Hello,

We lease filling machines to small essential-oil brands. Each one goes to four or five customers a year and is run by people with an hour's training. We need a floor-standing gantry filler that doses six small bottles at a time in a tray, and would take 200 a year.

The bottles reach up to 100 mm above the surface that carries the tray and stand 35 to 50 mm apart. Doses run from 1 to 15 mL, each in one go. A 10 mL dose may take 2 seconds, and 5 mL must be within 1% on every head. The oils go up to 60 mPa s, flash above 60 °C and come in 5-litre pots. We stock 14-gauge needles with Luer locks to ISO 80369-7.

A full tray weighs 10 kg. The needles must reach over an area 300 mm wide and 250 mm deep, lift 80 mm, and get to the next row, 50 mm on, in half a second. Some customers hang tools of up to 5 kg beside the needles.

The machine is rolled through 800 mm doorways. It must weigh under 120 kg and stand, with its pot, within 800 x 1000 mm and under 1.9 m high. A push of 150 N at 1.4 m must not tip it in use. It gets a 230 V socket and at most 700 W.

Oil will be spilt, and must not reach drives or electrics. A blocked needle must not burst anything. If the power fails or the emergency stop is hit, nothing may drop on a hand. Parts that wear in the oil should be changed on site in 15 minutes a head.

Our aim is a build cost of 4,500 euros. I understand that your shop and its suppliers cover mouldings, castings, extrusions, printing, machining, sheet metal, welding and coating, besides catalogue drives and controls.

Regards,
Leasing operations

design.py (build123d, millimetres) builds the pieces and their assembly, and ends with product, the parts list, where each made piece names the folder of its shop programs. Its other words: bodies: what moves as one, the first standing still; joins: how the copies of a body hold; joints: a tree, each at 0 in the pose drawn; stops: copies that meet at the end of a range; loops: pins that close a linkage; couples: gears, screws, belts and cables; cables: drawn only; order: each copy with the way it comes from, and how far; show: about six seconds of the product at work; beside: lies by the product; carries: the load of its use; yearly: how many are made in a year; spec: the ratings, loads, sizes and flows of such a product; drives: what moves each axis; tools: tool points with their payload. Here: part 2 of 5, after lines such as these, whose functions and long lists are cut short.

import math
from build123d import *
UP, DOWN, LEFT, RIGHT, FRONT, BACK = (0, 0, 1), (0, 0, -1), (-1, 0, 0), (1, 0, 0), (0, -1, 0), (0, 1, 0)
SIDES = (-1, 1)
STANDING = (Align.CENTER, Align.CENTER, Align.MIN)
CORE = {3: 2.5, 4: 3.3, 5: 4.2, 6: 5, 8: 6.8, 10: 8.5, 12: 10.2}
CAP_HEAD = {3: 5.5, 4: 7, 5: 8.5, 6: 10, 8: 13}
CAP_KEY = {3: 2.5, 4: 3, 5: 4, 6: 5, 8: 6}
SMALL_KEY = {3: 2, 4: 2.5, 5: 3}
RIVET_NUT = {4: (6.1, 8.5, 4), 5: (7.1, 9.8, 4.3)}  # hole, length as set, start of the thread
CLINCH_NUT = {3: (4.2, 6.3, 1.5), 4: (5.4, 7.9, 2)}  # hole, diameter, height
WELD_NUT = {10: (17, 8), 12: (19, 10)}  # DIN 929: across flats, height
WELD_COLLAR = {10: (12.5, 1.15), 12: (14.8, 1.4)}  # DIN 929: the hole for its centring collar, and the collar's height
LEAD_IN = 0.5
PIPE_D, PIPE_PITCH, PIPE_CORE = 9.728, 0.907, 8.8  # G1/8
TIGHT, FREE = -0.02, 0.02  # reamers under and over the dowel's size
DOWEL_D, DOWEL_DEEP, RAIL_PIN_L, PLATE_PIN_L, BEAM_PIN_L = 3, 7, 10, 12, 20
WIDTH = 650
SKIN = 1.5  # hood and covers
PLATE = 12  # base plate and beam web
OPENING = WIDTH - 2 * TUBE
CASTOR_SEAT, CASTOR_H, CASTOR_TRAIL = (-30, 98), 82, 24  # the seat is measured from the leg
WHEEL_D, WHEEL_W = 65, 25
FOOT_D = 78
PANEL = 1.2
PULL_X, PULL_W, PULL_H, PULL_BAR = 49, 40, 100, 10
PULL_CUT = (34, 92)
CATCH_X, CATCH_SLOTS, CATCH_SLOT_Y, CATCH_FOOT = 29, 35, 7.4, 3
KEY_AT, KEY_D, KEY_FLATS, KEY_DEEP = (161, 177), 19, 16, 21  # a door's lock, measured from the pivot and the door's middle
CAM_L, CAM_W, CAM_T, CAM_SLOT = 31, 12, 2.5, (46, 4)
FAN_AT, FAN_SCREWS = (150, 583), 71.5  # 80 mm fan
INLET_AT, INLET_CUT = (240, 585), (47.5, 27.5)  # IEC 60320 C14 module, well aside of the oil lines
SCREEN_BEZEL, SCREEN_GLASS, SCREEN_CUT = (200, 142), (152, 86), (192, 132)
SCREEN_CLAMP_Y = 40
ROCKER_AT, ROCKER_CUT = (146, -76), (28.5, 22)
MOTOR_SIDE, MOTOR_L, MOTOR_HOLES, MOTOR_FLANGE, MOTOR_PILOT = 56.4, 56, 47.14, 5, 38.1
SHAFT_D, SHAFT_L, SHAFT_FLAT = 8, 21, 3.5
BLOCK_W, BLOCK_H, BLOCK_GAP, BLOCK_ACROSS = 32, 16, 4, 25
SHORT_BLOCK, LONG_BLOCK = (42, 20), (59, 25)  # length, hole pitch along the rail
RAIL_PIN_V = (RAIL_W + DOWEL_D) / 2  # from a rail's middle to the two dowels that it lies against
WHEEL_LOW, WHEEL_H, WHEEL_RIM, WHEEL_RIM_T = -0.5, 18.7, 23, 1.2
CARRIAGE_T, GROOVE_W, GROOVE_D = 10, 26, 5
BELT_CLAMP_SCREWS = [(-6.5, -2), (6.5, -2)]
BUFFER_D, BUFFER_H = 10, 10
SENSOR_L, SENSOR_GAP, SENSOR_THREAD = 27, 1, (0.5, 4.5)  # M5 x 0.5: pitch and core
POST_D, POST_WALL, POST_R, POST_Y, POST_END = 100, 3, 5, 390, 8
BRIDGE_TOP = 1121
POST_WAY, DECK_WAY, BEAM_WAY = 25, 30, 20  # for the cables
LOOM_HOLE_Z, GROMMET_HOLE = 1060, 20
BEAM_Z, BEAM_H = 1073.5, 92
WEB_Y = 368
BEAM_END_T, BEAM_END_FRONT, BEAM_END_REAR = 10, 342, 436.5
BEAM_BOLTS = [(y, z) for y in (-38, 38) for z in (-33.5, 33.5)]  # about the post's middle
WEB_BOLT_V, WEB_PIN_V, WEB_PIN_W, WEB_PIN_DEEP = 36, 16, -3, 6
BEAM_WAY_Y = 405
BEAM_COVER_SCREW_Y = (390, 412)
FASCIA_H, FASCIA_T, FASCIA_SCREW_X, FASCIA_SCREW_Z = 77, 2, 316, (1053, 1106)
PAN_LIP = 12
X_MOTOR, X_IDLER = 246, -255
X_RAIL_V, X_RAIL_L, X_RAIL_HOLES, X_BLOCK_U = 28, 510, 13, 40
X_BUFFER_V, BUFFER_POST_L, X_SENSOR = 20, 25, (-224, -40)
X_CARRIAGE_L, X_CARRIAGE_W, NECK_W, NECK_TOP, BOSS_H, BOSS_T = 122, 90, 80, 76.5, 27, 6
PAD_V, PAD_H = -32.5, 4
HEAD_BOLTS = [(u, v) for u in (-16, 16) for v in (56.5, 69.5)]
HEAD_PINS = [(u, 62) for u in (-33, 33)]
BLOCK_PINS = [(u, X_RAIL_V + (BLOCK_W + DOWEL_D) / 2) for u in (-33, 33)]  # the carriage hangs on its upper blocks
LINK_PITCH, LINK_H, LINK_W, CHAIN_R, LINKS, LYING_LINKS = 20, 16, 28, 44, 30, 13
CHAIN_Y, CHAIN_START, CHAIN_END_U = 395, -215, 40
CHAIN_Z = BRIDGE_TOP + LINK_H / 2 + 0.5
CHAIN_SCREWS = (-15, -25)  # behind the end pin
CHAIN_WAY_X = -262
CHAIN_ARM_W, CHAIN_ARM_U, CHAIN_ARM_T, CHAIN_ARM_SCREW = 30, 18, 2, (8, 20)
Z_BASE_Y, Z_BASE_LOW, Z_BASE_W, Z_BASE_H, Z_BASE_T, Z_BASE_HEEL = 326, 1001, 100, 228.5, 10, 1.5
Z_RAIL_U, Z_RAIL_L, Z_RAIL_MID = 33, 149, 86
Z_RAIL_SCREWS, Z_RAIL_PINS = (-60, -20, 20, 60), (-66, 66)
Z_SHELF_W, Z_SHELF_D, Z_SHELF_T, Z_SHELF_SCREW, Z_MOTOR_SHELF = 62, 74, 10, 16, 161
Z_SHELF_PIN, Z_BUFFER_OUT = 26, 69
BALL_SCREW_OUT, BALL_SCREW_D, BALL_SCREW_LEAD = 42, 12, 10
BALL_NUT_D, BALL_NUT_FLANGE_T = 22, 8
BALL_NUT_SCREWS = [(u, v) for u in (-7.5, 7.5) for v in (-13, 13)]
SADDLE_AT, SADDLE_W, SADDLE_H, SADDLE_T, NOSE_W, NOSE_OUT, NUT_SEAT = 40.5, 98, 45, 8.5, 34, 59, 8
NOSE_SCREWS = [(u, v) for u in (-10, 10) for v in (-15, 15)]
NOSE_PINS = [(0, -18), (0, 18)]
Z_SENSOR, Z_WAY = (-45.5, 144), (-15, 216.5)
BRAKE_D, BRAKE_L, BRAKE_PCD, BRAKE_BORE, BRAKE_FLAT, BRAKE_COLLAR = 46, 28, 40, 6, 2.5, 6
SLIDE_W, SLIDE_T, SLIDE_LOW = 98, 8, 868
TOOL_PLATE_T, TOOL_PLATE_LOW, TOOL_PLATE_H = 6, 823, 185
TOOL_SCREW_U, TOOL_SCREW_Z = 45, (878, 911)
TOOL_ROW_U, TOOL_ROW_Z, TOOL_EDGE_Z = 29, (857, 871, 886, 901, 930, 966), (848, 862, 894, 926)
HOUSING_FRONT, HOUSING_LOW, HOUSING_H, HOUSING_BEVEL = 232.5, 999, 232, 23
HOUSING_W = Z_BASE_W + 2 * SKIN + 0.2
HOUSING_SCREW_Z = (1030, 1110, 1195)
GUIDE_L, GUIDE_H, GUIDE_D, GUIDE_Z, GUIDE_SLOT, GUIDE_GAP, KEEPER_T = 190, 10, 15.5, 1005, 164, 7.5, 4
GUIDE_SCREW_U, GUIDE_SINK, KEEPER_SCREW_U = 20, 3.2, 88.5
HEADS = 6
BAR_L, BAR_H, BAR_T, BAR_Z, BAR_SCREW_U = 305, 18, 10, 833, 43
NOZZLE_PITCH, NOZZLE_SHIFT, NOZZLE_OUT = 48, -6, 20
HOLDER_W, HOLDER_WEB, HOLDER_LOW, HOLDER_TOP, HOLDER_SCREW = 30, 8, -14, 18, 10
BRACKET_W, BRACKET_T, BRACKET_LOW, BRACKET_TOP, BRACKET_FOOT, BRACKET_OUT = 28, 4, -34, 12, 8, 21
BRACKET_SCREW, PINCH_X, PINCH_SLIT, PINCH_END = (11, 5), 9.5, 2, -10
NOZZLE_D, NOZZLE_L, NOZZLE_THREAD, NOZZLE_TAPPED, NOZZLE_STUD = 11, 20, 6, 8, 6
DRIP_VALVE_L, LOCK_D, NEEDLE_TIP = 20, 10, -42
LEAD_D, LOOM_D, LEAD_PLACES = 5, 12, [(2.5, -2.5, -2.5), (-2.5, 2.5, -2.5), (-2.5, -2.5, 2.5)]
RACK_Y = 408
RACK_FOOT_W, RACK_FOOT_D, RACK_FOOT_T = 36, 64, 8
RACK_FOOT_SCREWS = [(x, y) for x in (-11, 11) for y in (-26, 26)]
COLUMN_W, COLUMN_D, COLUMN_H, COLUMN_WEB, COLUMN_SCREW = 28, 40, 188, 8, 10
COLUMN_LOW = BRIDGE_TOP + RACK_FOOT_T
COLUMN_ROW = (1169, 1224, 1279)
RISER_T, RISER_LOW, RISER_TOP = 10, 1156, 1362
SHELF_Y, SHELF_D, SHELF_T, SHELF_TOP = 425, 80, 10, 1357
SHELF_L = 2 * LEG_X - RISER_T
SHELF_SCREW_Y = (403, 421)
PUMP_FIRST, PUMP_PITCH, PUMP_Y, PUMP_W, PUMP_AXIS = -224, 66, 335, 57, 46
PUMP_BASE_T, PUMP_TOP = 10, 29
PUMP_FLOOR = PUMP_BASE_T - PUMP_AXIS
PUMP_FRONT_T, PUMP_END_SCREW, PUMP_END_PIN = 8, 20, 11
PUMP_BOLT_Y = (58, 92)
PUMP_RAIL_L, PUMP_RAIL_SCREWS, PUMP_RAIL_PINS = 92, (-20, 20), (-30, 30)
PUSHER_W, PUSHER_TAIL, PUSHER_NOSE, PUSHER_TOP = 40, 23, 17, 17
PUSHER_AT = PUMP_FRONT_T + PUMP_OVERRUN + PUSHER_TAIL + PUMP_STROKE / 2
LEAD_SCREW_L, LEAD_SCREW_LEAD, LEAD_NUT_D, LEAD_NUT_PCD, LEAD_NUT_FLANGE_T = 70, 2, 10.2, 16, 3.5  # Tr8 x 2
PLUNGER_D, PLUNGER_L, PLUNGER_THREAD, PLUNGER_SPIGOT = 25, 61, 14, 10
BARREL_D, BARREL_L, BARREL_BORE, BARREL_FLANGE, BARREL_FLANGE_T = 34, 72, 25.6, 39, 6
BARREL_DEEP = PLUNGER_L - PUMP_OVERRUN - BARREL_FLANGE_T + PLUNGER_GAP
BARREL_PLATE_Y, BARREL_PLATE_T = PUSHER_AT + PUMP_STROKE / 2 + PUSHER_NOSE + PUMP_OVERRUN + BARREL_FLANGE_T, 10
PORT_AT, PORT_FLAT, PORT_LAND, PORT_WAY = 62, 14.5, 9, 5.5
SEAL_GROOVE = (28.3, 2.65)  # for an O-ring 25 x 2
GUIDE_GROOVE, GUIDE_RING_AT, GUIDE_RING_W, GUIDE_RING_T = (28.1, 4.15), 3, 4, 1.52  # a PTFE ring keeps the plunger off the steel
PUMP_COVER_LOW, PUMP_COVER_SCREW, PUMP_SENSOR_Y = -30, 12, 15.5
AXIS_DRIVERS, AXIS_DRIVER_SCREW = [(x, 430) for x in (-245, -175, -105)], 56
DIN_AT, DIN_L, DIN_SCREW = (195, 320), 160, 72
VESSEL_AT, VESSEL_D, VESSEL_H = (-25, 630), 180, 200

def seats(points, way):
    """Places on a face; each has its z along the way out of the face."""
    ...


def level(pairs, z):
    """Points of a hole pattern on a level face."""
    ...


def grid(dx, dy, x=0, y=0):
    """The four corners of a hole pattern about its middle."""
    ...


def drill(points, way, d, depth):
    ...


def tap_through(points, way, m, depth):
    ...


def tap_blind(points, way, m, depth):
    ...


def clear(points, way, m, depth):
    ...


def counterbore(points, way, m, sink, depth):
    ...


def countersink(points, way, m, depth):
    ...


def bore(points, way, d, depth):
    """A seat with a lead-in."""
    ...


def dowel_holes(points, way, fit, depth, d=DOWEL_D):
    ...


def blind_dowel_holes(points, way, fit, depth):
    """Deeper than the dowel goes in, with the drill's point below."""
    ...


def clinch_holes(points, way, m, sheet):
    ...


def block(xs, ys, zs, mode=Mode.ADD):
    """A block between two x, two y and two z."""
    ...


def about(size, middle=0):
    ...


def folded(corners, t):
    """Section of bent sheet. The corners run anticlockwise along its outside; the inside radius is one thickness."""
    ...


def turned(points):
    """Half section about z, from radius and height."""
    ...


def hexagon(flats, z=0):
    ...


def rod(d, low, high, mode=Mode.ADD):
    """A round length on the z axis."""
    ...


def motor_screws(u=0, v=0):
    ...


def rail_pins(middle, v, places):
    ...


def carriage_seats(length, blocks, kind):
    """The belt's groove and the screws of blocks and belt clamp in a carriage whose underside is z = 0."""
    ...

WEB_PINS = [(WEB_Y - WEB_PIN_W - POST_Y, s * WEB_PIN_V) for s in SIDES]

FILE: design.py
WEB_BOLTS = [(WEB_Y + PLATE / 2 - POST_Y, s * WEB_BOLT_V) for s in SIDES]
X_BUFFER_SEATS = [(WEB_Y - BLOCK_H - CARRIAGE_T / 2 - POST_Y, s * X_BUFFER_V, BEAM_END_T) for s in SIDES]  # in line with the carriage plate


def make_beam_end():  # x runs rearward from the post's middle; z = 0 lies on the post
    front, rear = BEAM_END_FRONT - POST_Y, BEAM_END_REAR - POST_Y
    with BuildPart() as end:
        with BuildSketch():
            with Locations(((front + rear) / 2, 0)):
                RectangleRounded(rear - front, BEAM_H, 2)
        extrude(amount=BEAM_END_T)
        counterbore(level(BEAM_BOLTS, BEAM_END_T), UP, 5, 5.5, BEAM_END_T)
        counterbore(level(WEB_BOLTS, 0), DOWN, 6, 6.5, BEAM_END_T)
        dowel_holes(level(WEB_PINS, BEAM_END_T), UP, TIGHT, BEAM_END_T)
        tap_through(X_BUFFER_SEATS, UP, 4, BEAM_END_T)
        drill([(BEAM_WAY_Y - POST_Y, 0, BEAM_END_T)], UP, BEAM_WAY, BEAM_END_T)
        for side in SIDES:
            tap_blind([(y - POST_Y, side * BEAM_H / 2, BEAM_END_T / 2) for y in BEAM_COVER_SCREW_Y], (0, side, 0), 4, 8)
    return end.part


FASCIA_SCREWS = [(s * FASCIA_SCREW_X, z - BRIDGE_TOP) for s in SIDES for z in FASCIA_SCREW_Z]
BEAM_COVER_SCREWS = [(s * (OPENING - BEAM_END_T) / 2, y - POST_Y) for s in SIDES for y in BEAM_COVER_SCREW_Y]
CHAIN_FOOT_SCREWS = [(CHAIN_START + x, CHAIN_Y - POST_Y) for x in CHAIN_SCREWS]


def make_beam_fascia():
    with BuildPart() as fascia:
        with BuildSketch():
            RectangleRounded(WIDTH, FASCIA_H, 1, align=(Align.CENTER, Align.MAX))
        extrude(amount=FASCIA_T)
        clear(level(FASCIA_SCREWS, FASCIA_T), UP, 4, FASCIA_T)
    return fascia.part


def make_beam_cover():
    """Top and rear of the beam; the origin lies on its top, in line with the posts' middles."""
    rear = BEAM_END_REAR + SKIN - POST_Y
    with BuildPart() as cover:
        section = folded([(rear, -BEAM_H - 2 * SKIN), (rear, 0), (WEB_Y - BLOCK_H + 4 - POST_Y, 0)], SKIN)
        extrude(Plane.YZ * section, amount=OPENING / 2 - 0.5, both=True)
        clear(level(BEAM_COVER_SCREWS, 0), UP, 4, SKIN)
        clinch_holes(level(CHAIN_FOOT_SCREWS, 0), UP, 3, SKIN)
        drill([(CHAIN_WAY_X, CHAIN_Y - POST_Y + 5, 0)], UP, GROMMET_HOLE, SKIN)
        with BuildSketch(Plane.XZ.offset(-rear)):  # air for the motor
            with Locations((X_MOTOR - 15, -BEAM_H / 2 - SKIN)):
                with GridLocations(11, 0, 7, 1):
                    SlotOverall(56, 5, rotation=90)
        extrude(amount=SKIN, mode=Mode.SUBTRACT)
    return cover.part


def make_beam_pan():
    """Floor of the beam, with the lip below the carriage's slot; the origin lies on its underside."""
    front = BEAM_END_FRONT - 2 * SKIN - POST_Y
    with BuildPart() as pan:
        section = folded([(front, PAN_LIP), (front, 0), (BEAM_END_REAR - 0.5 - POST_Y, 0)], SKIN)
        extrude(Plane.YZ * section, amount=OPENING / 2 - 0.5, both=True)
        clear(level(BEAM_COVER_SCREWS, 0), DOWN, 4, SKIN)
    return pan.part


X_BLOCKS = grid(2 * X_BLOCK_U, 2 * X_RAIL_V)


def make_x_carriage():  # reaches over and under the fascia
    top = CARRIAGE_T + BOSS_T
    with BuildPart() as carriage:
        with BuildSketch() as outline:
            RectangleRounded(X_CARRIAGE_L, X_CARRIAGE_W, 2)
            Rectangle(NECK_W, NECK_TOP, align=(Align.CENTER, Align.MIN))
            fillet([v for v in outline.vertices() if abs(abs(v.X) - NECK_W / 2) < 0.1 and 0 < v.Y < NECK_TOP - 1], 4.5)
        extrude(amount=CARRIAGE_T)
        carriage_seats(X_CARRIAGE_L, X_BLOCKS, SHORT_BLOCK)
        block(about(NECK_W), (NECK_TOP - BOSS_H, NECK_TOP), (CARRIAGE_T, top))
        block(about(NECK_W), about(PAD_H, PAD_V), (CARRIAGE_T, top))
        tap_through(level(HEAD_BOLTS, top), UP, 5, top)
        dowel_holes(level(HEAD_PINS, top), UP, TIGHT, top)
        dowel_holes(level(BLOCK_PINS, 0), DOWN, TIGHT, CARRIAGE_T)
    return carriage.part


CHAIN_ARM_TOP = CHAIN_Z + 2 * CHAIN_R - LINK_H / 2 - 0.5
CHAIN_ARM_SCREWS = [(s * CHAIN_ARM_SCREW[0], CHAIN_ARM_T, -CHAIN_ARM_SCREW[1]) for s in SIDES]
CHAIN_HEAD_SCREWS = [(CHAIN_END_U + x - CHAIN_ARM_U, CHAIN_Y - Z_BASE_Y - Z_BASE_T) for x in CHAIN_SCREWS]


def make_chain_arm():  # the origin is the top of its face on the Z base
    with BuildPart() as arm:
        reach = CHAIN_Y - Z_BASE_Y - Z_BASE_T + LINK_W / 2
        section = folded([(reach, 0), (0, 0), (0, -CHAIN_ARM_SCREW[1] - 8)], CHAIN_ARM_T)
        extrude(Plane.YZ * section, amount=CHAIN_ARM_W / 2, both=True)
        clear(CHAIN_ARM_SCREWS, BACK, 4, CHAIN_ARM_T)
        clinch_holes(level(CHAIN_HEAD_SCREWS, 0), UP, 3, CHAIN_ARM_T)
    return arm.part


# ------------------------------------------------------------------ Z axis

Z_HEAD_BOLTS = [(u, BEAM_Z + v - Z_BASE_LOW) for u, v in HEAD_BOLTS]
Z_RAIL_SEATS = [(s * Z_RAIL_U, Z_RAIL_MID + v) for s in SIDES for v in Z_RAIL_SCREWS]
Z_SHELF_SEATS = [(s * Z_SHELF_SCREW, low + Z_SHELF_T / 2) for low in (0, Z_MOTOR_SHELF) for s in SIDES]
Z_RAIL_PIN_SEATS = [(u, v) for v, u in rail_pins(Z_RAIL_MID, Z_RAIL_U, Z_RAIL_PINS)]
Z_SHELF_PINS = [(s * Z_SHELF_PIN, BALL_SCREW_OUT, Z_SHELF_T / 2) for s in SIDES]
SADDLE_SCREWS = [point for s in SIDES for point in grid(BLOCK_ACROSS, SHORT_BLOCK[1], s * Z_RAIL_U)]
BRAKE_SCREWS = [(BRAKE_PCD / 2 * math.sin(math.radians(a)), BRAKE_PCD / 2 * math.cos(math.radians(a))) for a in (0, 120, 240)]


def make_z_base():
    with BuildPart() as base:
        with BuildSketch():
            with Locations((0, -Z_BASE_HEEL)):
                RectangleRounded(Z_BASE_W, Z_BASE_H + Z_BASE_HEEL, 2, align=(Align.CENTER, Align.MIN))
        extrude(amount=-Z_BASE_T)
        counterbore(level(Z_HEAD_BOLTS, 0), UP, 5, 5.5, Z_BASE_T)
        counterbore(level(Z_RAIL_SEATS, -Z_BASE_T), DOWN, 4, 5, Z_BASE_T)
        counterbore(level(Z_SHELF_SEATS, -Z_BASE_T), DOWN, 5, 5.5, Z_BASE_T)
        tap_through(level([Z_SENSOR], 0), UP, 5, Z_BASE_T)  # M5 x 0.5
        dowel_holes(level(Z_RAIL_PIN_SEATS, 0), UP, TIGHT, Z_BASE_T)
        dowel_holes([(x, low + z, 0) for low in (0, Z_MOTOR_SHELF) for x, _, z in Z_SHELF_PINS], UP, FREE, Z_BASE_T)
        dowel_holes([(u, BEAM_Z + v - Z_BASE_LOW, -Z_BASE_T) for u, v in HEAD_PINS], DOWN, FREE, Z_BASE_T)
        tap_through([(CHAIN_ARM_U + x, CHAIN_ARM_TOP + z - Z_BASE_LOW, 0) for x, _, z in CHAIN_ARM_SCREWS], UP, 4, Z_BASE_T)
        drill(level([Z_WAY], 0), UP, 11, Z_BASE_T)
        drill([(u, BEAM_Z + v - Z_BASE_LOW, 0) for u, v in BELT_CLAMP_SCREWS], UP, 7, Z_BASE_T)  # lets a key reach the belt clamp
        for side in SIDES:
            edge = [(side * Z_BASE_W / 2, z - Z_BASE_LOW, -Z_BASE_T / 2) for z in HOUSING_SCREW_Z]
            tap_blind(edge, (side, 0, 0), 3, 8)
    return base.part


def z_shelf():
    """A shelf that stands out from the Z base; the origin is on the ball screw, in the shelf's underside."""
    with BuildPart() as shelf:
        with BuildSketch():
            with Locations((0, BALL_SCREW_OUT - Z_SHELF_D / 2)):
                RectangleRounded(Z_SHELF_W, Z_SHELF_D, 2)
        extrude(amount=Z_SHELF_T)
        tap_blind([(s * Z_SHELF_SCREW, BALL_SCREW_OUT, Z_SHELF_T / 2) for s in SIDES], BACK, 5, 13)
        blind_dowel_holes(Z_SHELF_PINS, BACK, TIGHT, DOWEL_DEEP)
    return shelf.part


def make_z_motor_plate():
    with BuildPart() as plate:
        add(z_shelf())
        bore([(0, 0, Z_SHELF_T)], UP, MOTOR_PILOT + 0.1, Z_SHELF_T)
        tap_through(level(motor_screws(), Z_SHELF_T), UP, 5, Z_SHELF_T)
    return plate.part


def make_z_foot_plate():
    with BuildPart() as plate:
        add(z_shelf())
        bore([(0, 0, Z_SHELF_T)], UP, 21.99, 7)  # 608 bearing
        drill([(0, 0, Z_SHELF_T)], UP, 19, Z_SHELF_T)
        tap_through(level(BRAKE_SCREWS, 0), DOWN, 3, Z_SHELF_T)
    return plate.part


def make_saddle():  # z = 0 lies on the rail blocks
    screw, wall = BALL_SCREW_OUT - BLOCK_H, 12
    with BuildPart() as saddle:
        with BuildSketch():
            Rectangle(SADDLE_W, SADDLE_H)
        extrude(amount=SADDLE_T)
        block(about(NOSE_W), about(SADDLE_H), (0, NOSE_OUT))
        block(about(NOSE_W), (NUT_SEAT, SADDLE_H / 2), (0, NOSE_OUT - wall), Mode.SUBTRACT)  # room for the nut's flange
        bore([(0, NUT_SEAT, screw)], BACK, BALL_NUT_D + 0.05, SADDLE_H)
        counterbore([(u, -SADDLE_H / 2, screw + w) for u, w in BALL_NUT_SCREWS], FRONT, 3, 5.5, SADDLE_H / 2 + NUT_SEAT)
        clear(level(SADDLE_SCREWS, SADDLE_T), UP, 3, SADDLE_T)
        dowel_holes([(u, v, NOSE_OUT) for u, v in NOSE_PINS if v > 0], UP, TIGHT, wall)
        blind_dowel_holes([(u, v, NOSE_OUT) for u, v in NOSE_PINS if v < 0], UP, TIGHT, DOWEL_DEEP)
        tap_through([(u, v, NOSE_OUT) for u, v in NOSE_SCREWS if v > 0], UP, 5, wall)
        tap_blind([(u, v, NOSE_OUT) for u, v in NOSE_SCREWS if v < 0], UP, 5, 10)
    return saddle.part


SADDLE_Z = Z_BASE_LOW + SADDLE_AT
TOOL_SCREWS = [(s * TOOL_SCREW_U, z - TOOL_PLATE_LOW) for s in SIDES for z in TOOL_SCREW_Z]


def make_slide_plate():  # the origin is the middle of the saddle's nose
    with BuildPart() as plate:
        with BuildSketch():
            with Locations((0, SADDLE_H / 2)):
                RectangleRounded(SLIDE_W, SADDLE_Z + SADDLE_H / 2 - SLIDE_LOW, 2, align=(Align.CENTER, Align.MAX))
        extrude(amount=SLIDE_T)
        clear(level(NOSE_SCREWS, SLIDE_T), UP, 5, SLIDE_T)
        dowel_holes(level(NOSE_PINS, 0), DOWN, FREE, SLIDE_T)
        tap_through([(u, v + TOOL_PLATE_LOW - SADDLE_Z, SLIDE_T) for u, v in TOOL_SCREWS], UP, 4, SLIDE_T)
    return plate.part


def make_tool_plate():
    with BuildPart() as plate:
        with BuildSketch():
            RectangleRounded(SLIDE_W, TOOL_PLATE_H, 1, align=(Align.CENTER, Align.MIN))
        extrude(amount=TOOL_PLATE_T)
        clear(level(TOOL_SCREWS, TOOL_PLATE_T), UP, 4, TOOL_PLATE_T)
        tap_through([(s * TOOL_ROW_U, z - TOOL_PLATE_LOW, TOOL_PLATE_T) for s in SIDES for z in TOOL_ROW_Z], UP, 4, TOOL_PLATE_T)
        tap_through([(s * TOOL_SCREW_U, z - TOOL_PLATE_LOW, TOOL_PLATE_T) for s in SIDES for z in TOOL_EDGE_Z], UP, 3, TOOL_PLATE_T)
        tap_through([(s * BAR_SCREW_U, BAR_Z - TOOL_PLATE_LOW, TOOL_PLATE_T) for s in SIDES], UP, 4, TOOL_PLATE_T)
    return plate.part


HOUSING_D = Z_BASE_Y + Z_BASE_T - HOUSING_FRONT
HOUSING_SCREWS = [(HOUSING_D - Z_BASE_T / 2, z - HOUSING_LOW) for z in HOUSING_SCREW_Z]
HOUSING_OUTLINE = [(HOUSING_D, HOUSING_H), (HOUSING_BEVEL, HOUSING_H), (0, HOUSING_H - HOUSING_BEVEL), (0, 0)]
GUIDE_SEATS = [(s * GUIDE_SCREW_U, SKIN, GUIDE_Z - HOUSING_LOW) for s in SIDES]


def make_z_housing():
    """Front, bevel and top in one strip; the origin is the middle of its lower front edge."""
    with BuildPart() as housing:
        extrude(Plane.YZ * folded(HOUSING_OUTLINE, SKIN), amount=HOUSING_W / 2 - SKIN, both=True)
        clinch_holes(GUIDE_SEATS, BACK, 3, SKIN)
    return housing.part


def make_housing_cheek():  # welded on: the brake can't fold so deep a channel
    with BuildPart() as cheek:
        with BuildSketch() as outline:
            Polygon(*HOUSING_OUTLINE, (HOUSING_D, 0), align=None)
            fillet([v for v in outline.vertices() if v.X < HOUSING_D and v.Y > 0], 2 * SKIN)
        extrude(amount=SKIN)
        clear(level(HOUSING_SCREWS, SKIN), UP, 3, SKIN)
    return cheek.part


def make_hose_guide():
    floor = GUIDE_D - GUIDE_GAP
    with BuildPart() as guide:
        with BuildSketch():
            Rectangle(GUIDE_L, GUIDE_H)
        extrude(amount=GUIDE_D)
        block(about(GUIDE_SLOT), about(GUIDE_H), (floor, GUIDE_D), Mode.SUBTRACT)
        counterbore([(s * GUIDE_SCREW_U, 0, floor) for s in SIDES], UP, 3, GUIDE_SINK, floor)
        tap_blind([(s * KEEPER_SCREW_U, 0, GUIDE_D) for s in SIDES], UP, 4, 10)
    return guide.part


def make_hose_keeper():
    with BuildPart() as keeper:
        with BuildSketch():
            Rectangle(GUIDE_L, GUIDE_H)
        extrude(amount=KEEPER_T)
        clear([(s * KEEPER_SCREW_U, 0, KEEPER_T) for s in SIDES], UP, 4, KEEPER_T)
    return keeper.part


# ------------------------------------------------------------------ nozzle row; y = 0 is the bar's front, z = 0 its middle

def make_nozzle_bar():
    with BuildPart() as bar:
        block(about(BAR_L), (0, BAR_T), about(BAR_H))
        block(about(BAR_L), about(5, BAR_T / 2), (BAR_H / 2 - 1, BAR_H / 2), Mode.SUBTRACT)  # takes the screws' tips
        countersink([(s * BAR_SCREW_U, 0, 0) for s in SIDES], FRONT, 4, BAR_T)
    return bar.part


def bracket_screws(y):
    return [(s * BRACKET_SCREW[0], y, BRACKET_SCREW[1]) for s in SIDES]


def make_nozzle_holder():
    with BuildPart() as holder:
        with BuildSketch(Plane.YZ):
            Polygon((-HOLDER_WEB, HOLDER_LOW), (BAR_T - 0.5, HOLDER_LOW), (BAR_T - 0.5, -BAR_H / 2), (0, -BAR_H / 2),
                    (0, BAR_H / 2 + 0.2), (BAR_T - 0.5, BAR_H / 2 + 0.2), (BAR_T - 0.5, HOLDER_TOP), (-HOLDER_WEB, HOLDER_TOP), align=None)
        extrude(amount=HOLDER_W / 2, both=True)
        tap_through([(s * HOLDER_SCREW, BAR_T / 2, HOLDER_TOP) for s in SIDES], UP, 4, HOLDER_TOP - BAR_H / 2)
        tap_through(bracket_screws(-HOLDER_WEB), FRONT, 3, HOLDER_WEB)
    return holder.part


BRACKET_FRONT = -HOLDER_WEB - BRACKET_OUT
PINCH_SEAT = (PINCH_X, BRACKET_FRONT, BRACKET_LOW + BRACKET_FOOT / 2)


def make_nozzle_bracket():
    face, step = -HOLDER_WEB - BRACKET_T, BRACKET_LOW + BRACKET_FOOT
    with BuildPart() as bracket:
        with BuildSketch(Plane.YZ):
            Polygon((BRACKET_FRONT, BRACKET_LOW), (-HOLDER_WEB, BRACKET_LOW), (-HOLDER_WEB, BRACKET_TOP), (face, BRACKET_TOP),
                    (face, step), (BRACKET_FRONT, step), align=None)
        extrude(amount=BRACKET_W / 2, both=True)
        clear(bracket_screws(face), FRONT, 3, BRACKET_T)
        drill([(0, -NOZZLE_OUT, BRACKET_LOW)], DOWN, LOCK_D + 0.05, BRACKET_FOOT)
        tap_through([PINCH_SEAT], FRONT, 3, BRACKET_OUT)
        clear([PINCH_SEAT], FRONT, 3, -NOZZLE_OUT - BRACKET_FRONT)
        block((PINCH_END, BRACKET_W / 2), about(PINCH_SLIT, -NOZZLE_OUT), (BRACKET_LOW, step), Mode.SUBTRACT)  # the pinch screw shuts this slit
    return bracket.part


def make_nozzle():
    """It stands on the bracket's foot at z = 0; the Luer lock screws in below and the drip valve above."""
    r, core, major = NOZZLE_D / 2, CORE[NOZZLE_THREAD] / 2, NOZZLE_THREAD / 2
    with BuildPart() as nozzle:
        revolve(turned([(major, 0), (r, 0), (r, NOZZLE_L - 1), (r - 1, NOZZLE_L), (major, NOZZLE_L), (major, NOZZLE_L - NOZZLE_TAPPED),
                        (core, NOZZLE_L - NOZZLE_TAPPED), (core, NOZZLE_TAPPED), (major, NOZZLE_TAPPED)]))
    return nozzle.part


# ------------------------------------------------------------------ pump rack

def make_rack_foot():
    with BuildPart() as foot:
        with BuildSketch():
            RectangleRounded(RACK_FOOT_W, RACK_FOOT_D, 2)
        extrude(amount=RACK_FOOT_T)
        clear(level(RACK_FOOT_SCREWS, RACK_FOOT_T), UP, 5, RACK_FOOT_T)
        countersink([(0, s * COLUMN_SCREW, 0) for s in SIDES], DOWN, 5, RACK_FOOT_T)
    return foot.part


def make_rack_column():
    slot, end = RISER_T + 0.1, RISER_LOW - COLUMN_LOW - 1
    with BuildPart() as column:
        with BuildSketch():
            Rectangle(COLUMN_W, COLUMN_D)
        extrude(amount=COLUMN_H)
        with BuildSketch(Plane.XZ.offset(-COLUMN_D / 2)):  # the riser slides in here
            with Locations((0, end + COLUMN_H / 2)):
                SlotCenterToCenter(COLUMN_H, slot, rotation=90)
        extrude(amount=COLUMN_D - COLUMN_WEB, mode=Mode.SUBTRACT)
        counterbore([(0, -COLUMN_D / 2, z - COLUMN_LOW) for z in COLUMN_ROW], FRONT, 4, 4.5, COLUMN_WEB)
        tap_blind([(0, s * COLUMN_SCREW, 0) for s in SIDES], DOWN, 5, 14)
    return column.part


RISER_FRONT = RACK_Y - COLUMN_D / 2 + COLUMN_WEB
RISER_SCREWS = [(y - RISER_FRONT, SHELF_TOP - SHELF_T / 2 - RISER_LOW) for y in SHELF_SCREW_Y]


def make_right_riser():
    """The origin is the middle of its lower front edge."""
    with BuildPart() as riser:
        block(about(RISER_T), (0, COLUMN_D - COLUMN_WEB), (0, RISER_TOP - RISER_LOW))
        tap_blind([(0, 0, z - RISER_LOW) for z in COLUMN_ROW], FRONT, 4, 10)
        counterbore([(RISER_T / 2, y, z) for y, z in RISER_SCREWS], RIGHT, 5, 5.5, RISER_T)
    return riser.part


def make_left_riser():
    with BuildPart() as riser:
        add(mirror(make_right_riser(), about=Plane.YZ, mode=Mode.PRIVATE))
    return riser.part


PUMP_X = [PUMP_FIRST + k * PUMP_PITCH for k in range(HEADS)]
PUMP_BOLTS = [(x, PUMP_Y + y - SHELF_Y) for x in PUMP_X for y in PUMP_BOLT_Y]


def make_shelf():
    with BuildPart() as shelf:
        with BuildSketch():
            Rectangle(SHELF_L, SHELF_D)
        extrude(amount=-SHELF_T)
        counterbore(level(PUMP_BOLTS, -SHELF_T), DOWN, 5, 5.5, SHELF_T)
        for side in SIDES:
            tap_blind([(side * SHELF_L / 2, y - SHELF_Y, -SHELF_T / 2) for y in SHELF_SCREW_Y], (side, 0, 0), 5, 13)
    return shelf.part


# ------------------------------------------------------------------ syringe pump

def upright(pairs, y):
    """Points of a hole pattern on a face across the pump."""
    return [(x, y, z) for x, z in pairs]


PUMP_END_SCREWS, PUMP_END_PINS = [[(s * x, PUMP_BASE_T / 2 - PUMP_AXIS) for s in SIDES] for x in (PUMP_END_SCREW, PUMP_END_PIN)]
PUMP_ENDS = ((PUMP_FRONT_T, FRONT), (BARREL_PLATE_Y, BACK))
PUMP_RAIL_SEATS = [(0, PUSHER_AT + y) for y in PUMP_RAIL_SCREWS]
PUMP_RAIL_PIN_SEATS = [(RAIL_PIN_V, PUSHER_AT + y) for y in PUMP_RAIL_PINS]
PUMP_COVER_SCREWS = [(s * PUMP_COVER_SCREW, y) for y in (PUMP_FRONT_T / 2, BARREL_PLATE_Y + BARREL_PLATE_T / 2) for s in SIDES]
PUSHER_SCREWS = grid(BLOCK_ACROSS, SHORT_BLOCK[1])
LEAD_NUT_SCREWS = grid(LEAD_NUT_PCD / math.sqrt(2), LEAD_NUT_PCD / math.sqrt(2))


def make_pump_base():
    """Dowels line up the rail and both end plates."""
    with BuildPart() as base:
        block(about(PUMP_W), (PUMP_FRONT_T, BARREL_PLATE_Y), (-PUMP_AXIS, PUMP_FLOOR))
        for y, way in PUMP_ENDS:
            tap_blind(upright(PUMP_END_SCREWS, y), way, 4, 14)
            blind_dowel_holes(upright(PUMP_END_PINS, y), way, TIGHT, DOWEL_DEEP)
        counterbore(level(PUMP_RAIL_SEATS, -PUMP_AXIS), DOWN, 4, 5, PUMP_BASE_T)
        dowel_holes(level(PUMP_RAIL_PIN_SEATS, PUMP_FLOOR), UP, TIGHT, PUMP_BASE_T)
        tap_through([(0, y, -PUMP_AXIS) for y in PUMP_BOLT_Y], DOWN, 5, PUMP_BASE_T)
    return base.part


def pump_end_plate(t):
    with BuildPart() as plate:
        with BuildSketch(Plane.XZ):
            with Locations((0, PUMP_TOP)):
                RectangleRounded(PUMP_W, PUMP_TOP + PUMP_AXIS, 2, align=(Align.CENTER, Align.MAX))
        extrude(amount=-t)
        clear(upright(PUMP_END_SCREWS, 0), FRONT, 4, t)
        tap_blind([(s * PUMP_COVER_SCREW, t / 2, PUMP_TOP) for s in SIDES], UP, 4, 9)
    return plate.part


def make_pump_motor_plate():
    with BuildPart() as plate:
        add(pump_end_plate(PUMP_FRONT_T))
        bore([(0, 0, 0)], FRONT, MOTOR_PILOT + 0.1, PUMP_FRONT_T)
        clear(upright(motor_screws(), 0), FRONT, 4, PUMP_FRONT_T)
        dowel_holes(upright(PUMP_END_PINS, PUMP_FRONT_T), BACK, FREE, PUMP_FRONT_T)
    return plate.part


def make_barrel_plate():  # with four screws out it draws off rearward, barrel and seal with it
    with BuildPart() as plate:
        add(pump_end_plate(BARREL_PLATE_T))
        bore([(0, 0, 0)], FRONT, BARREL_D, BARREL_PLATE_T)
        dowel_holes(upright(PUMP_END_PINS, 0), FRONT, FREE, BARREL_PLATE_T)
        tap_through([(0, BARREL_PLATE_T / 2, PUMP_TOP)], UP, 5, PUMP_TOP - BARREL_D / 2 + 1)
    return plate.part


def make_pump_cover():  # guards the pusher, ties the end plates against the plunger's thrust and carries the sensor
    half, top = PUMP_W / 2 + 0.2 + SKIN, PUMP_TOP + SKIN
    with BuildPart() as cover:
        section = folded([(half, PUMP_COVER_LOW), (half, top), (-half, top), (-half, PUMP_COVER_LOW)], SKIN)
        extrude(Plane.XZ * section, amount=BARREL_PLATE_Y + BARREL_PLATE_T, dir=BACK)
        clear(level(PUMP_COVER_SCREWS, top), UP, 4, SKIN)
        drill([(0, PUMP_SENSOR_Y, top)], UP, 5.2, SKIN)
    return cover.part


def make_pusher():  # the origin lies over the middle of its rail block
    low = PUMP_FLOOR + BLOCK_H
    with BuildPart() as pusher:
        block(about(PUSHER_W), (-PUSHER_TAIL, PUSHER_NOSE), (low, PUSHER_TOP))
        bore([(0, -PUSHER_TAIL, 0)], FRONT, LEAD_NUT_D + 0.1, PUSHER_TAIL + PUSHER_NOSE)
        tap_blind(upright(LEAD_NUT_SCREWS, -PUSHER_TAIL), FRONT, 3, 8)
        drill([(0, PUSHER_NOSE, 0)], BACK, PLUNGER_THREAD, PLUNGER_SPIGOT + 1.5)  # M14 x 1
        drill([(0, PUSHER_NOSE, 0)], BACK, PLUNGER_THREAD - 1, PLUNGER_SPIGOT + 3.5)
        counterbore(level(PUSHER_SCREWS, PUSHER_TOP), UP, 3, 5.5, PUSHER_TOP - low)
    return pusher.part


def make_plunger():  # hollow for the lead screw; z = 0 is its shoulder
    r, t = PLUNGER_D / 2, PLUNGER_THREAD / 2
    with BuildPart() as plunger:
        revolve(turned([(0, -PLUNGER_SPIGOT), (t - 0.7, -PLUNGER_SPIGOT), (t, 0.7 - PLUNGER_SPIGOT), (t, -2), (t - 0.8, -2), (t - 0.8, 0),
                        (r, 0), (r, PLUNGER_L - 2.5), (r - 0.9, PLUNGER_L), (0, PLUNGER_L)]))
        drill([(0, 0, -PLUNGER_SPIGOT)], DOWN, 8.7, 46)
    return plunger.part


def make_barrel():  # z = 0 is the flange's seat
    r, bore_r, mouth = BARREL_D / 2 - 0.02, BARREL_BORE / 2, -BARREL_FLANGE_T
    groove_r, groove = SEAL_GROOVE[0] / 2, about(SEAL_GROOVE[1], mouth / 2)
    with BuildPart() as barrel:
        revolve(turned([(bore_r + LEAD_IN, mouth), (BARREL_FLANGE / 2, mouth), (BARREL_FLANGE / 2, 0), (r, 0), (r, BARREL_L - 1),
                        (r - 1, BARREL_L), (0, BARREL_L), (0, BARREL_DEEP), (bore_r, BARREL_DEEP), (bore_r, groove[1]),
                        (groove_r, groove[1]), (groove_r, groove[0]), (bore_r, groove[0]), (bore_r, mouth + LEAD_IN)]))
        rod(GUIDE_GROOVE[0], *about(GUIDE_GROOVE[1], GUIDE_RING_AT), Mode.SUBTRACT)
        drill([(0, 0, BARREL_DEEP)], DOWN, PORT_WAY, PORT_AT - BARREL_DEEP)
        for side in SIDES:  # G1/8 ports on two flats
            block(about(BARREL_D), (side * PORT_FLAT, side * BARREL_D), (PORT_AT - PORT_LAND, BARREL_L), Mode.SUBTRACT)
            drill([(0, side * PORT_FLAT, PORT_AT)], (0, side, 0), PIPE_D, 8.5)
        drill([(0, PORT_FLAT, PORT_AT)], BACK, PIPE_CORE, 2 * PORT_FLAT)
    return barrel.part


# ------------------------------------------------------------------ standard parts

def shank(m, length, top=0):
    tip = 0.12 * m
    return [(m / 2, top), (m / 2, tip - length), (m / 2 - tip, -length), (0, -length)]


def make_cap_screw(m, length):
    """ISO 4762"""
    r = CAP_HEAD[m] / 2
    with BuildPart() as screw:
        revolve(turned([(0, m), (r - 0.08 * m, m), (r, 0.92 * m), (r, 0), *shank(m, length)]))
        extrude(hexagon(CAP_KEY[m], m), amount=-0.55 * m, mode=Mode.SUBTRACT)
    return screw.part


def make_button_screw(m, length):
    """ISO 7380"""
    r, h = 0.95 * m, 0.55 * m
    with BuildPart() as screw:
        with BuildSketch(Plane.XZ):
            with BuildLine():
                Polyline((r, 0.15 * h), (r, 0), *shank(m, length), (0, h), (0.41 * r, h))
                ThreePointArc((0.41 * r, h), (0.77 * r, 0.66 * h), (r, 0.15 * h))
            make_face()
        revolve()
        extrude(hexagon(SMALL_KEY[m], h), amount=-0.6 * h, mode=Mode.SUBTRACT)
    return screw.part


def make_countersunk_screw(m, length):
    """ISO 10642"""
    with BuildPart() as screw:
        revolve(turned([(0, 0), (1.12 * m, 0), *shank(m, length, -0.62 * m)]))
        extrude(hexagon(SMALL_KEY[m]), amount=-0.44 * m, mode=Mode.SUBTRACT)
    return screw.part


def make_set_screw(m, length):
    """ISO 4026"""
    with BuildPart() as screw:
        revolve(turned([(0, 0), *shank(m, length)]))
        extrude(hexagon(m / 2), amount=-0.39 * length, mode=Mode.SUBTRACT)
    return screw.part


def make_nut(m, flats, height):
    with BuildPart() as nut:
        extrude(hexagon(flats), amount=height)
        r, bevel = flats / 2, 0.06 * flats
        revolve(turned([(m / 2, 0), (r, 0), (1.16 * r, bevel), (1.16 * r, height - bevel), (r, height), (m / 2, height)]), mode=Mode.INTERSECT)
    return nut.part


def make_weld_nut(m):
    """DIN 929, as welded down"""
    hole, height = WELD_COLLAR[m]
    with BuildPart() as nut:
        add(make_nut(m, *WELD_NUT[m]))
        rod(hole - 0.1, -height, 0)
        rod(m, -height, 0, Mode.SUBTRACT)
    return nut.part


def make_dowel(d, length):
    """ISO 2338"""
    with BuildPart() as dowel:
        rod(d, 0, length)
        chamfer(dowel.edges().filter_by(GeomType.CIRCLE), d / 10)
    return dowel.part


def make_rivet_nut(m):
    """z = 0 is its flush head."""
    hole, length, start = RIVET_NUT[m]
    r, neck = hole / 2, m / 2 + 0.3
    with BuildPart() as nut:  # the collar that folds up behind the wall is left out
        revolve(turned([(neck, 0), (r + LEAD_IN, 0), (r, -LEAD_IN), (r, -length), (m / 2, -length), (m / 2, -start), (neck, -start)]))
    return nut.part


def make_clinch_nut(m):
    hole, d, height = CLINCH_NUT[m]
    with BuildPart() as nut:
        rod(d, 0, height)
        rod(hole, -0.9, 0)
        rod(m, -0.9, height, Mode.SUBTRACT)
    return nut.part

def make_ring(inside, outside, height):
    """A washer, a standoff or one ring of a bearing."""
    with BuildPart() as ring:
        rod(outside, 0, height)
        rod(inside, 0, height, Mode.SUBTRACT)
    return ring.part


def make_e_clip():
    with BuildPart() as clip:
        with BuildSketch():
            Circle(4.5)
            Circle(2, mode=Mode.SUBTRACT)
            Rectangle(9, 3.3, align=(Align.MIN, Align.CENTER), mode=Mode.SUBTRACT)
        extrude(amount=0.7)
    return clip.part


def make_guide_ring():
    with BuildPart() as ring:
        rod(GUIDE_GROOVE[0], *about(GUIDE_RING_W))
        rod(GUIDE_GROOVE[0] - 2 * GUIDE_RING_T, *about(GUIDE_RING_W), Mode.SUBTRACT)
        block((0, PLUNGER_D), about(2), about(GUIDE_RING_W), Mode.SUBTRACT)
    return ring.part


def make_o_ring():
    with BuildPart() as ring:
        Torus(PLUNGER_D / 2 + 1, 1)
    return ring.part


def make_grommet(hole, wall, lip=2):
    """z = 0 is the wall's outside."""
    r, way = hole / 2, hole / 2 - 2
    with BuildPart() as grommet:
        revolve(turned([(way, 1.5), (r + lip, 1.5), (r + lip, 0), (r, 0), (r, -wall), (r + 1, -wall), (r, -wall - 2), (way, -wall - 2)]))
    return grommet.part


def make_cable_tie():
    """Drawn tight round a loom, its tail cut off."""
    with BuildPart() as tie:
        rod(LOOM_D + 2, *about(2.5))
        block(about(4.5), (0, LOOM_D / 2 + 4), about(4.5))
        rod(LOOM_D, *about(4.5), Mode.SUBTRACT)
    return tie.part


def make_buffer():
    with BuildPart() as buffer:
        rod(BUFFER_D, 0, BUFFER_H)
        rod(4, -8, 0)
    return buffer.part


def make_pad():
    with BuildPart() as pad:
        revolve(turned([(0, 0), (5, 0), (4.2, -3), (0, -3)]))
    return pad.part


def make_buffer_post():
    with BuildPart() as post:
        extrude(hexagon(7), amount=BUFFER_POST_L)
        rod(4, -8, 0)
        rod(4, BUFFER_POST_L - 10, BUFFER_POST_L, Mode.SUBTRACT)
    return post.part


def make_home_sensor():
    """The sensing face is z = 0."""
    with BuildPart() as sensor:
        rod(5, -SENSOR_L, 0)
    return sensor.part


# ------------------------------------------------------------------ bought fittings of the cabinet

FOOT_HEX, FOOT_STEM = (28, 42), 120


def make_levelling_foot():
    with BuildPart() as foot:
        r = FOOT_D / 2
        revolve(turned([(0, 0), (r, 0), (r, 6), (r - 4, 10), (13, 21), (9, 22), (9, FOOT_HEX[0]), (0, FOOT_HEX[0])]))
        extrude(hexagon(17, FOOT_HEX[0]), amount=FOOT_HEX[1] - FOOT_HEX[0])
        rod(12, FOOT_HEX[1], FOOT_STEM)
    return foot.part


AXLE = (-CASTOR_TRAIL, 0, WHEEL_D / 2 - CASTOR_H)


def make_castor_fork():
    """z = 0 is the seat of its stem."""
    x, _, z = AXLE
    with BuildPart() as fork:
        with BuildSketch(Plane.XZ):
            with Locations((x, z)):
                Circle(8)
            Polygon((20, -11), (-20, -11), (x - 7, z + 4), (x + 6, z - 5), (20, -18), align=None)
        extrude(amount=WHEEL_W / 2 + 3, both=True)
        block(about(120), about(WHEEL_W + 2), (-80, -13.5), Mode.SUBTRACT)
        rod(44, -12, -5)
        extrude(hexagon(17), amount=-5)
        rod(10, 0, 14)
        with Locations(*seats([AXLE], FRONT)):
            Cylinder(4, WHEEL_W + 12)
    return fork.part


def make_castor_wheel():
    with BuildPart() as wheel:
        w, r = WHEEL_W / 2, WHEEL_D / 2 - 7
        revolve(turned([(4.05, -w - 0.8), (11, -w - 0.8), (14, 4 - w), (r - 4, 4 - w), (r - 3, -w), (r, -w),
                        (r, w), (r - 3, w), (r - 4, w - 4), (14, w - 4), (11, w + 0.8), (4.05, w + 0.8)]))
    return wheel.part


def make_castor_tyre():
    with BuildPart() as tyre:
        rod(WHEEL_D, *about(WHEEL_W))
        fillet(tyre.edges().filter_by(GeomType.CIRCLE), 4)
        rod(WHEEL_D - 14, *about(WHEEL_W), Mode.SUBTRACT)
    return tyre.part


def snap_wedges(cut, panel, width):
    """Two wedges that spring out behind a panel, at the ends of a cut-out along x."""
    for side in SIDES:
        extrude(turned([(side * (cut / 2 - 0.5), -panel), (side * (cut / 2 + 0.5), -panel), (side * (cut / 2 - 0.5), -panel - 7)]),
                amount=width / 2, both=True)


def make_door_pull():
    w, h = PULL_CUT
    with BuildPart() as pull:
        with BuildSketch():
            RectangleRounded(PULL_W, PULL_H, 3)
        extrude(amount=2.5)
        chamfer(pull.edges().group_by(Axis.Z)[-1], 1)
        block(about(w - 0.3), about(h - 0.3), (-15, 0))
        with BuildSketch(Plane.XY.offset(2.5)):
            RectangleRounded(w - 3, PULL_H - 2 * PULL_BAR, 2)
        extrude(amount=-15.5, mode=Mode.SUBTRACT)
        with BuildSketch(Plane.XY.offset(-13)):  # ribs on the floor of the grip
            with GridLocations(7, 0, 4, 1):
                Rectangle(1.5, PULL_H - 2 * PULL_BAR)
        extrude(amount=0.8)
        with BuildSketch(Plane.YZ):  # a rounded bar across each end
            with Locations(*[(s * (PULL_H - PULL_BAR - 1) / 2, 2.5) for s in SIDES]):
                Ellipse(PULL_BAR / 2 - 1, 2)
        extrude(amount=PULL_W / 2 - 3, both=True)
        snap_wedges(w, PANEL, 30)
    return pull.part


def make_door_catch():
    """z = 0 lies on the header; the poles end at y = 0."""
    with BuildPart() as catch:
        block(about(46), (0.8, 14), (0, CATCH_FOOT))
        block(about(24), (0.8, 14), (0, 13))
        block(about(20), (0, 1), (4.5, 12))
        clear([(s * CATCH_SLOTS / 2, CATCH_SLOT_Y, CATCH_FOOT) for s in SIDES], UP, 4, CATCH_FOOT)
    return catch.part


def make_door_lock():
    """z = 0 lies on the door's face."""
    with BuildPart() as lock:
        with BuildSketch():
            Circle(KEY_D / 2)
            Rectangle(KEY_FLATS, KEY_D + 2, mode=Mode.INTERSECT)
        extrude(amount=-KEY_DEEP)
        rod(KEY_D + 4, 0, 2)
        block(about(1.5), about(8), (0.5, 2), Mode.SUBTRACT)  # keyhole
        block((5, 7), about(4), (-KEY_DEEP - 2, -KEY_DEEP))  # turns the cam
        drill([(0, 0, -KEY_DEEP)], DOWN, 4, 8)
    return lock.part


def make_lock_cam():
    """In the axes of its lock, drawn unlocked."""
    with BuildPart() as cam:
        block((-CAM_W / 2, CAM_L), about(CAM_W), (-KEY_DEEP - CAM_T, -KEY_DEEP))
        block((4.9, 7.1), about(4.2), (-KEY_DEEP - CAM_T, -KEY_DEEP), Mode.SUBTRACT)
        clear([(0, 0, -KEY_DEEP)], UP, 4, CAM_T)
    return cam.part


def make_fan():
    with BuildPart() as fan:
        with BuildSketch():
            RectangleRounded(80, 80, 4)
            Circle(38, mode=Mode.SUBTRACT)
            Circle(16)
            with PolarLocations(27, 4):
                Rectangle(24, 3)
        extrude(amount=-25)
        with BuildSketch(Plane.XY.offset(-5)):  # blades
            with PolarLocations(26, 7, 20):
                Rectangle(22, 9, rotation=25)
        extrude(amount=-16)
        clear(level(grid(FAN_SCREWS, FAN_SCREWS), 0), UP, 4, 25)
    return fan.part


def make_mains_inlet():
    w, h = INLET_CUT
    with BuildPart() as inlet:
        with BuildSketch():
            RectangleRounded(w + 4, h + 3.5, 2)
        extrude(amount=3)
        block(about(w - 0.4), about(h - 0.4), (-24, 0))
        with BuildSketch(Plane.XY.offset(3)):
            Polygon((-21, -12), (-9, -12), (-4, -7), (-4, 7), (-9, 12), (-21, 12), align=None)
        extrude(amount=-16.5, mode=Mode.SUBTRACT)
        for x, y in ((-14.5, -7), (-14.5, 7), (-10.5, 0)):
            block(about(4, x), about(2, y), (-14, 1))  # pins
            block(about(4.8, x), about(0.8, y), (-32, -24))  # tabs
        block((4, 18), about(22), (2, 3), Mode.SUBTRACT)  # fuse drawer
        snap_wedges(w, PANEL, 8)
    return inlet.part


def make_vessel():
    with BuildPart() as vessel:
        r = VESSEL_D / 2
        revolve(turned([(0, 0), (r, 0), (r, VESSEL_H - 1), (r + 5, VESSEL_H - 1), (r + 5, VESSEL_H), (r - 0.8, VESSEL_H), (r - 0.8, 1), (0, 1)]))
    return vessel.part


def make_vessel_lid():
    with BuildPart() as lid:
        r = VESSEL_D / 2
        revolve(turned([(13, 0), (r - 2.2, 0), (r - 2.2, -8), (r - 1.2, -8), (r - 1.2, 0), (r + 5, 0), (r + 5, 1), (14, 1), (14, 10), (13, 10)]))
    return lid.part


# ------------------------------------------------------------------ bought controls and electrics

SCREEN_GLASS_UP = 5


def make_screen():
    w, h = SCREEN_CUT
    with BuildPart() as screen:
        with BuildSketch():
            RectangleRounded(*SCREEN_BEZEL, 4)
        extrude(amount=5)
        chamfer(screen.edges().group_by(Axis.Z)[-1], 1.5)
        block(about(w - 1), about(h - 1), (-26, 0))
        block(about(SCREEN_GLASS[0]), about(SCREEN_GLASS[1], SCREEN_GLASS_UP), (3, 5), Mode.SUBTRACT)
        for x, y in grid(w - 1, 2 * SCREEN_CLAMP_Y):  # slots for the clamps
            block(about(6, x), about(10.2, y), (-14, -11), Mode.SUBTRACT)
    return screen.part


def make_screen_glass():
    with BuildPart() as glass:
        block(about(SCREEN_GLASS[0]), about(SCREEN_GLASS[1], SCREEN_GLASS_UP), (3, 4.4))
    return glass.part


def make_screen_clamp():
    """Hooks into the screen's side at x = 0; its screw bears on the console."""
    with BuildPart() as clamp:
        block((-3, 11), about(10), (-14, -11))
        with Locations((6.5, 0, -18)):
            Cylinder(2, 18 - SKIN, align=STANDING)
    return clamp.part


def make_push_button():
    with BuildPart() as button:
        revolve(turned([(0, -30), (9.5, -30), (9.5, 0), (11, 0), (11, 1), (10, 2), (7.5, 2), (7.5, -1), (8.5, -1), (8.5, -2), (0, -2)]))
        for side in SIDES:
            block(about(0.6, side * 4), about(2.8), (-37, -30))
    return button.part


def make_button_cap():
    with BuildPart() as cap:
        rod(14.8, -2, 2.4)
        rod(16.8, -2, -1)
    return cap.part


def make_stop_switch():
    with BuildPart() as switch:
        revolve(turned([(0, -28), (8, -28), (8, 0), (10, 0), (10, 5), (0, 5)]))
        for x, y in grid(8, 6):
            block(about(0.6, x), about(2.8, y), (-34, -28))
    return switch.part


def make_stop_head():
    with BuildPart() as head:
        revolve(turned([(0, 5), (9, 5), (9, 9), (15, 11), (15, 22), (9, 25), (0, 25)]))
        fillet(head.edges().filter_by(GeomType.CIRCLE).sort_by(SortBy.RADIUS)[-2:], 1.5)
    return head.part


def make_mains_switch():
    w, h = ROCKER_CUT
    with BuildPart() as switch:
        with BuildSketch():
            RectangleRounded(w + 2.5, h + 3, 1)
        extrude(amount=2.2)
        block(about(w - 0.3), about(h - 0.3), (-17, 0))
        block(about(w - 3), about(h - 3), (-2, 2.2), Mode.SUBTRACT)
        snap_wedges(w, SKIN, 9)
        for x, y in grid(10, 11):
            block(about(0.8, x), about(6.3, y), (-26, -17))
    return switch.part


def make_mains_rocker():
    with BuildPart() as rocker:
        x = ROCKER_CUT[0] / 2 - 1.7
        extrude(turned([(-x, -2), (x, -2), (x, 3), (0, 3.5), (-x, 7)]), amount=ROCKER_CUT[1] / 2 - 1.7, both=True)
    return rocker.part


def make_supply(size, screws, m):
    """An enclosed switching supply, with its terminals in a step at +x."""
    length, width, height = size
    with BuildPart() as supply:
        block(about(length), about(width), (0, height))
        block((length / 2 - 14, length / 2), about(width - 4), (height / 2, height), Mode.SUBTRACT)
        with BuildSketch(Plane.XY.offset(height)):
            with Locations((-8, 0)):
                with GridLocations(9, 0, int(length / 9) - 4, 1):
                    Rectangle(3, width - 20)
        extrude(amount=-1, mode=Mode.SUBTRACT)
        drill(level(grid(*screws), 0), DOWN, m, m + 1)
    return supply.part


def make_axis_driver():
    with BuildPart() as driver:
        block(about(34), about(2 * AXIS_DRIVER_SCREW + 10), (0, 3))
        block(about(34), about(2 * AXIS_DRIVER_SCREW - 12), (3, 75))
        for x in (-15, -11):  # fins
            block(about(2, x), about(2 * AXIS_DRIVER_SCREW - 12), (10, 75), Mode.SUBTRACT)
        for side in SIDES:  # signal and power plugs
            block((-2, 13), about(32, side * 26), (75, 86))
        clear([(0, s * AXIS_DRIVER_SCREW, 3) for s in SIDES], UP, 4, 3)
    return driver.part


def make_din_rail():
    """Top-hat rail 35 x 7.5 of IEC 60715."""
    with BuildPart() as rail:
        with BuildSketch(Plane.YZ):
            Polygon((0, 0), (13.5, 0), (13.5, 6.5), (17.5, 6.5), (17.5, 7.5), (12.5, 7.5), (12.5, 1), (0, 1), align=None)
            mirror(about=Plane.YZ)
        extrude(amount=DIN_L / 2, both=True)
        clear([(s * DIN_SCREW, 0, 1) for s in SIDES], UP, 4, 1)
    return rail.part


def make_din_module(width, length, height):
    """A breaker, contactor, or row of fuses or terminals that snaps on the rail."""
    with BuildPart() as module:
        with BuildSketch(Plane.YZ):
            y = length / 2
            Polygon((0, 7.5), (17.6, 7.5), (17.6, 6.4), (16.7, 6.4), (18.2, 3), (y, 3), (y, 0.65 * height), (0.55 * y, 0.65 * height),
                    (0.55 * y, height), (0, height), align=None)
            mirror(about=Plane.YZ)
        extrude(amount=width / 2, both=True)
    return module.part


# ------------------------------------------------------------------ bought drives and guides

def make_motor(hole):
    """Case of a 57 mm stepper: the flange is z = 0, and the leads leave toward -y."""
    with BuildPart() as case:
        with BuildSketch() as flange:
            Rectangle(MOTOR_SIDE, MOTOR_SIDE)
            chamfer(flange.vertices(), 3)
        extrude(amount=-MOTOR_L)
        with BuildSketch(Plane.XY.offset(-MOTOR_FLANGE)):  # room for the screws' heads
            for x, y in motor_screws():
                with Locations((1.1 * x, 1.1 * y)):
                    RectangleRounded(14.4, 14.4, 4.8)
        extrude(amount=-MOTOR_L, mode=Mode.SUBTRACT)
        rod(MOTOR_PILOT, 0, 1.6)
        rod(SHAFT_D + 0.1, -20, 1.6, Mode.SUBTRACT)
        drill(level(motor_screws(), 0), UP, hole, MOTOR_FLANGE)
    return case.part


def make_motor_shaft():
    with BuildPart() as shaft:
        rod(SHAFT_D, -19.9, SHAFT_L)
        chamfer(shaft.edges().group_by(Axis.Z)[-1], LEAD_IN)
        block(about(SHAFT_D), (SHAFT_FLAT, SHAFT_D), (SHAFT_L - 15, SHAFT_L), Mode.SUBTRACT)
        block((SHAFT_FLAT, SHAFT_D), about(SHAFT_D), (SHAFT_L - 15, SHAFT_L), Mode.SUBTRACT)
    return shaft.part


PULLEY_SCREW_W, PULLEY_SCREW_L = WHEEL_LOW + WHEEL_H / 2, 4
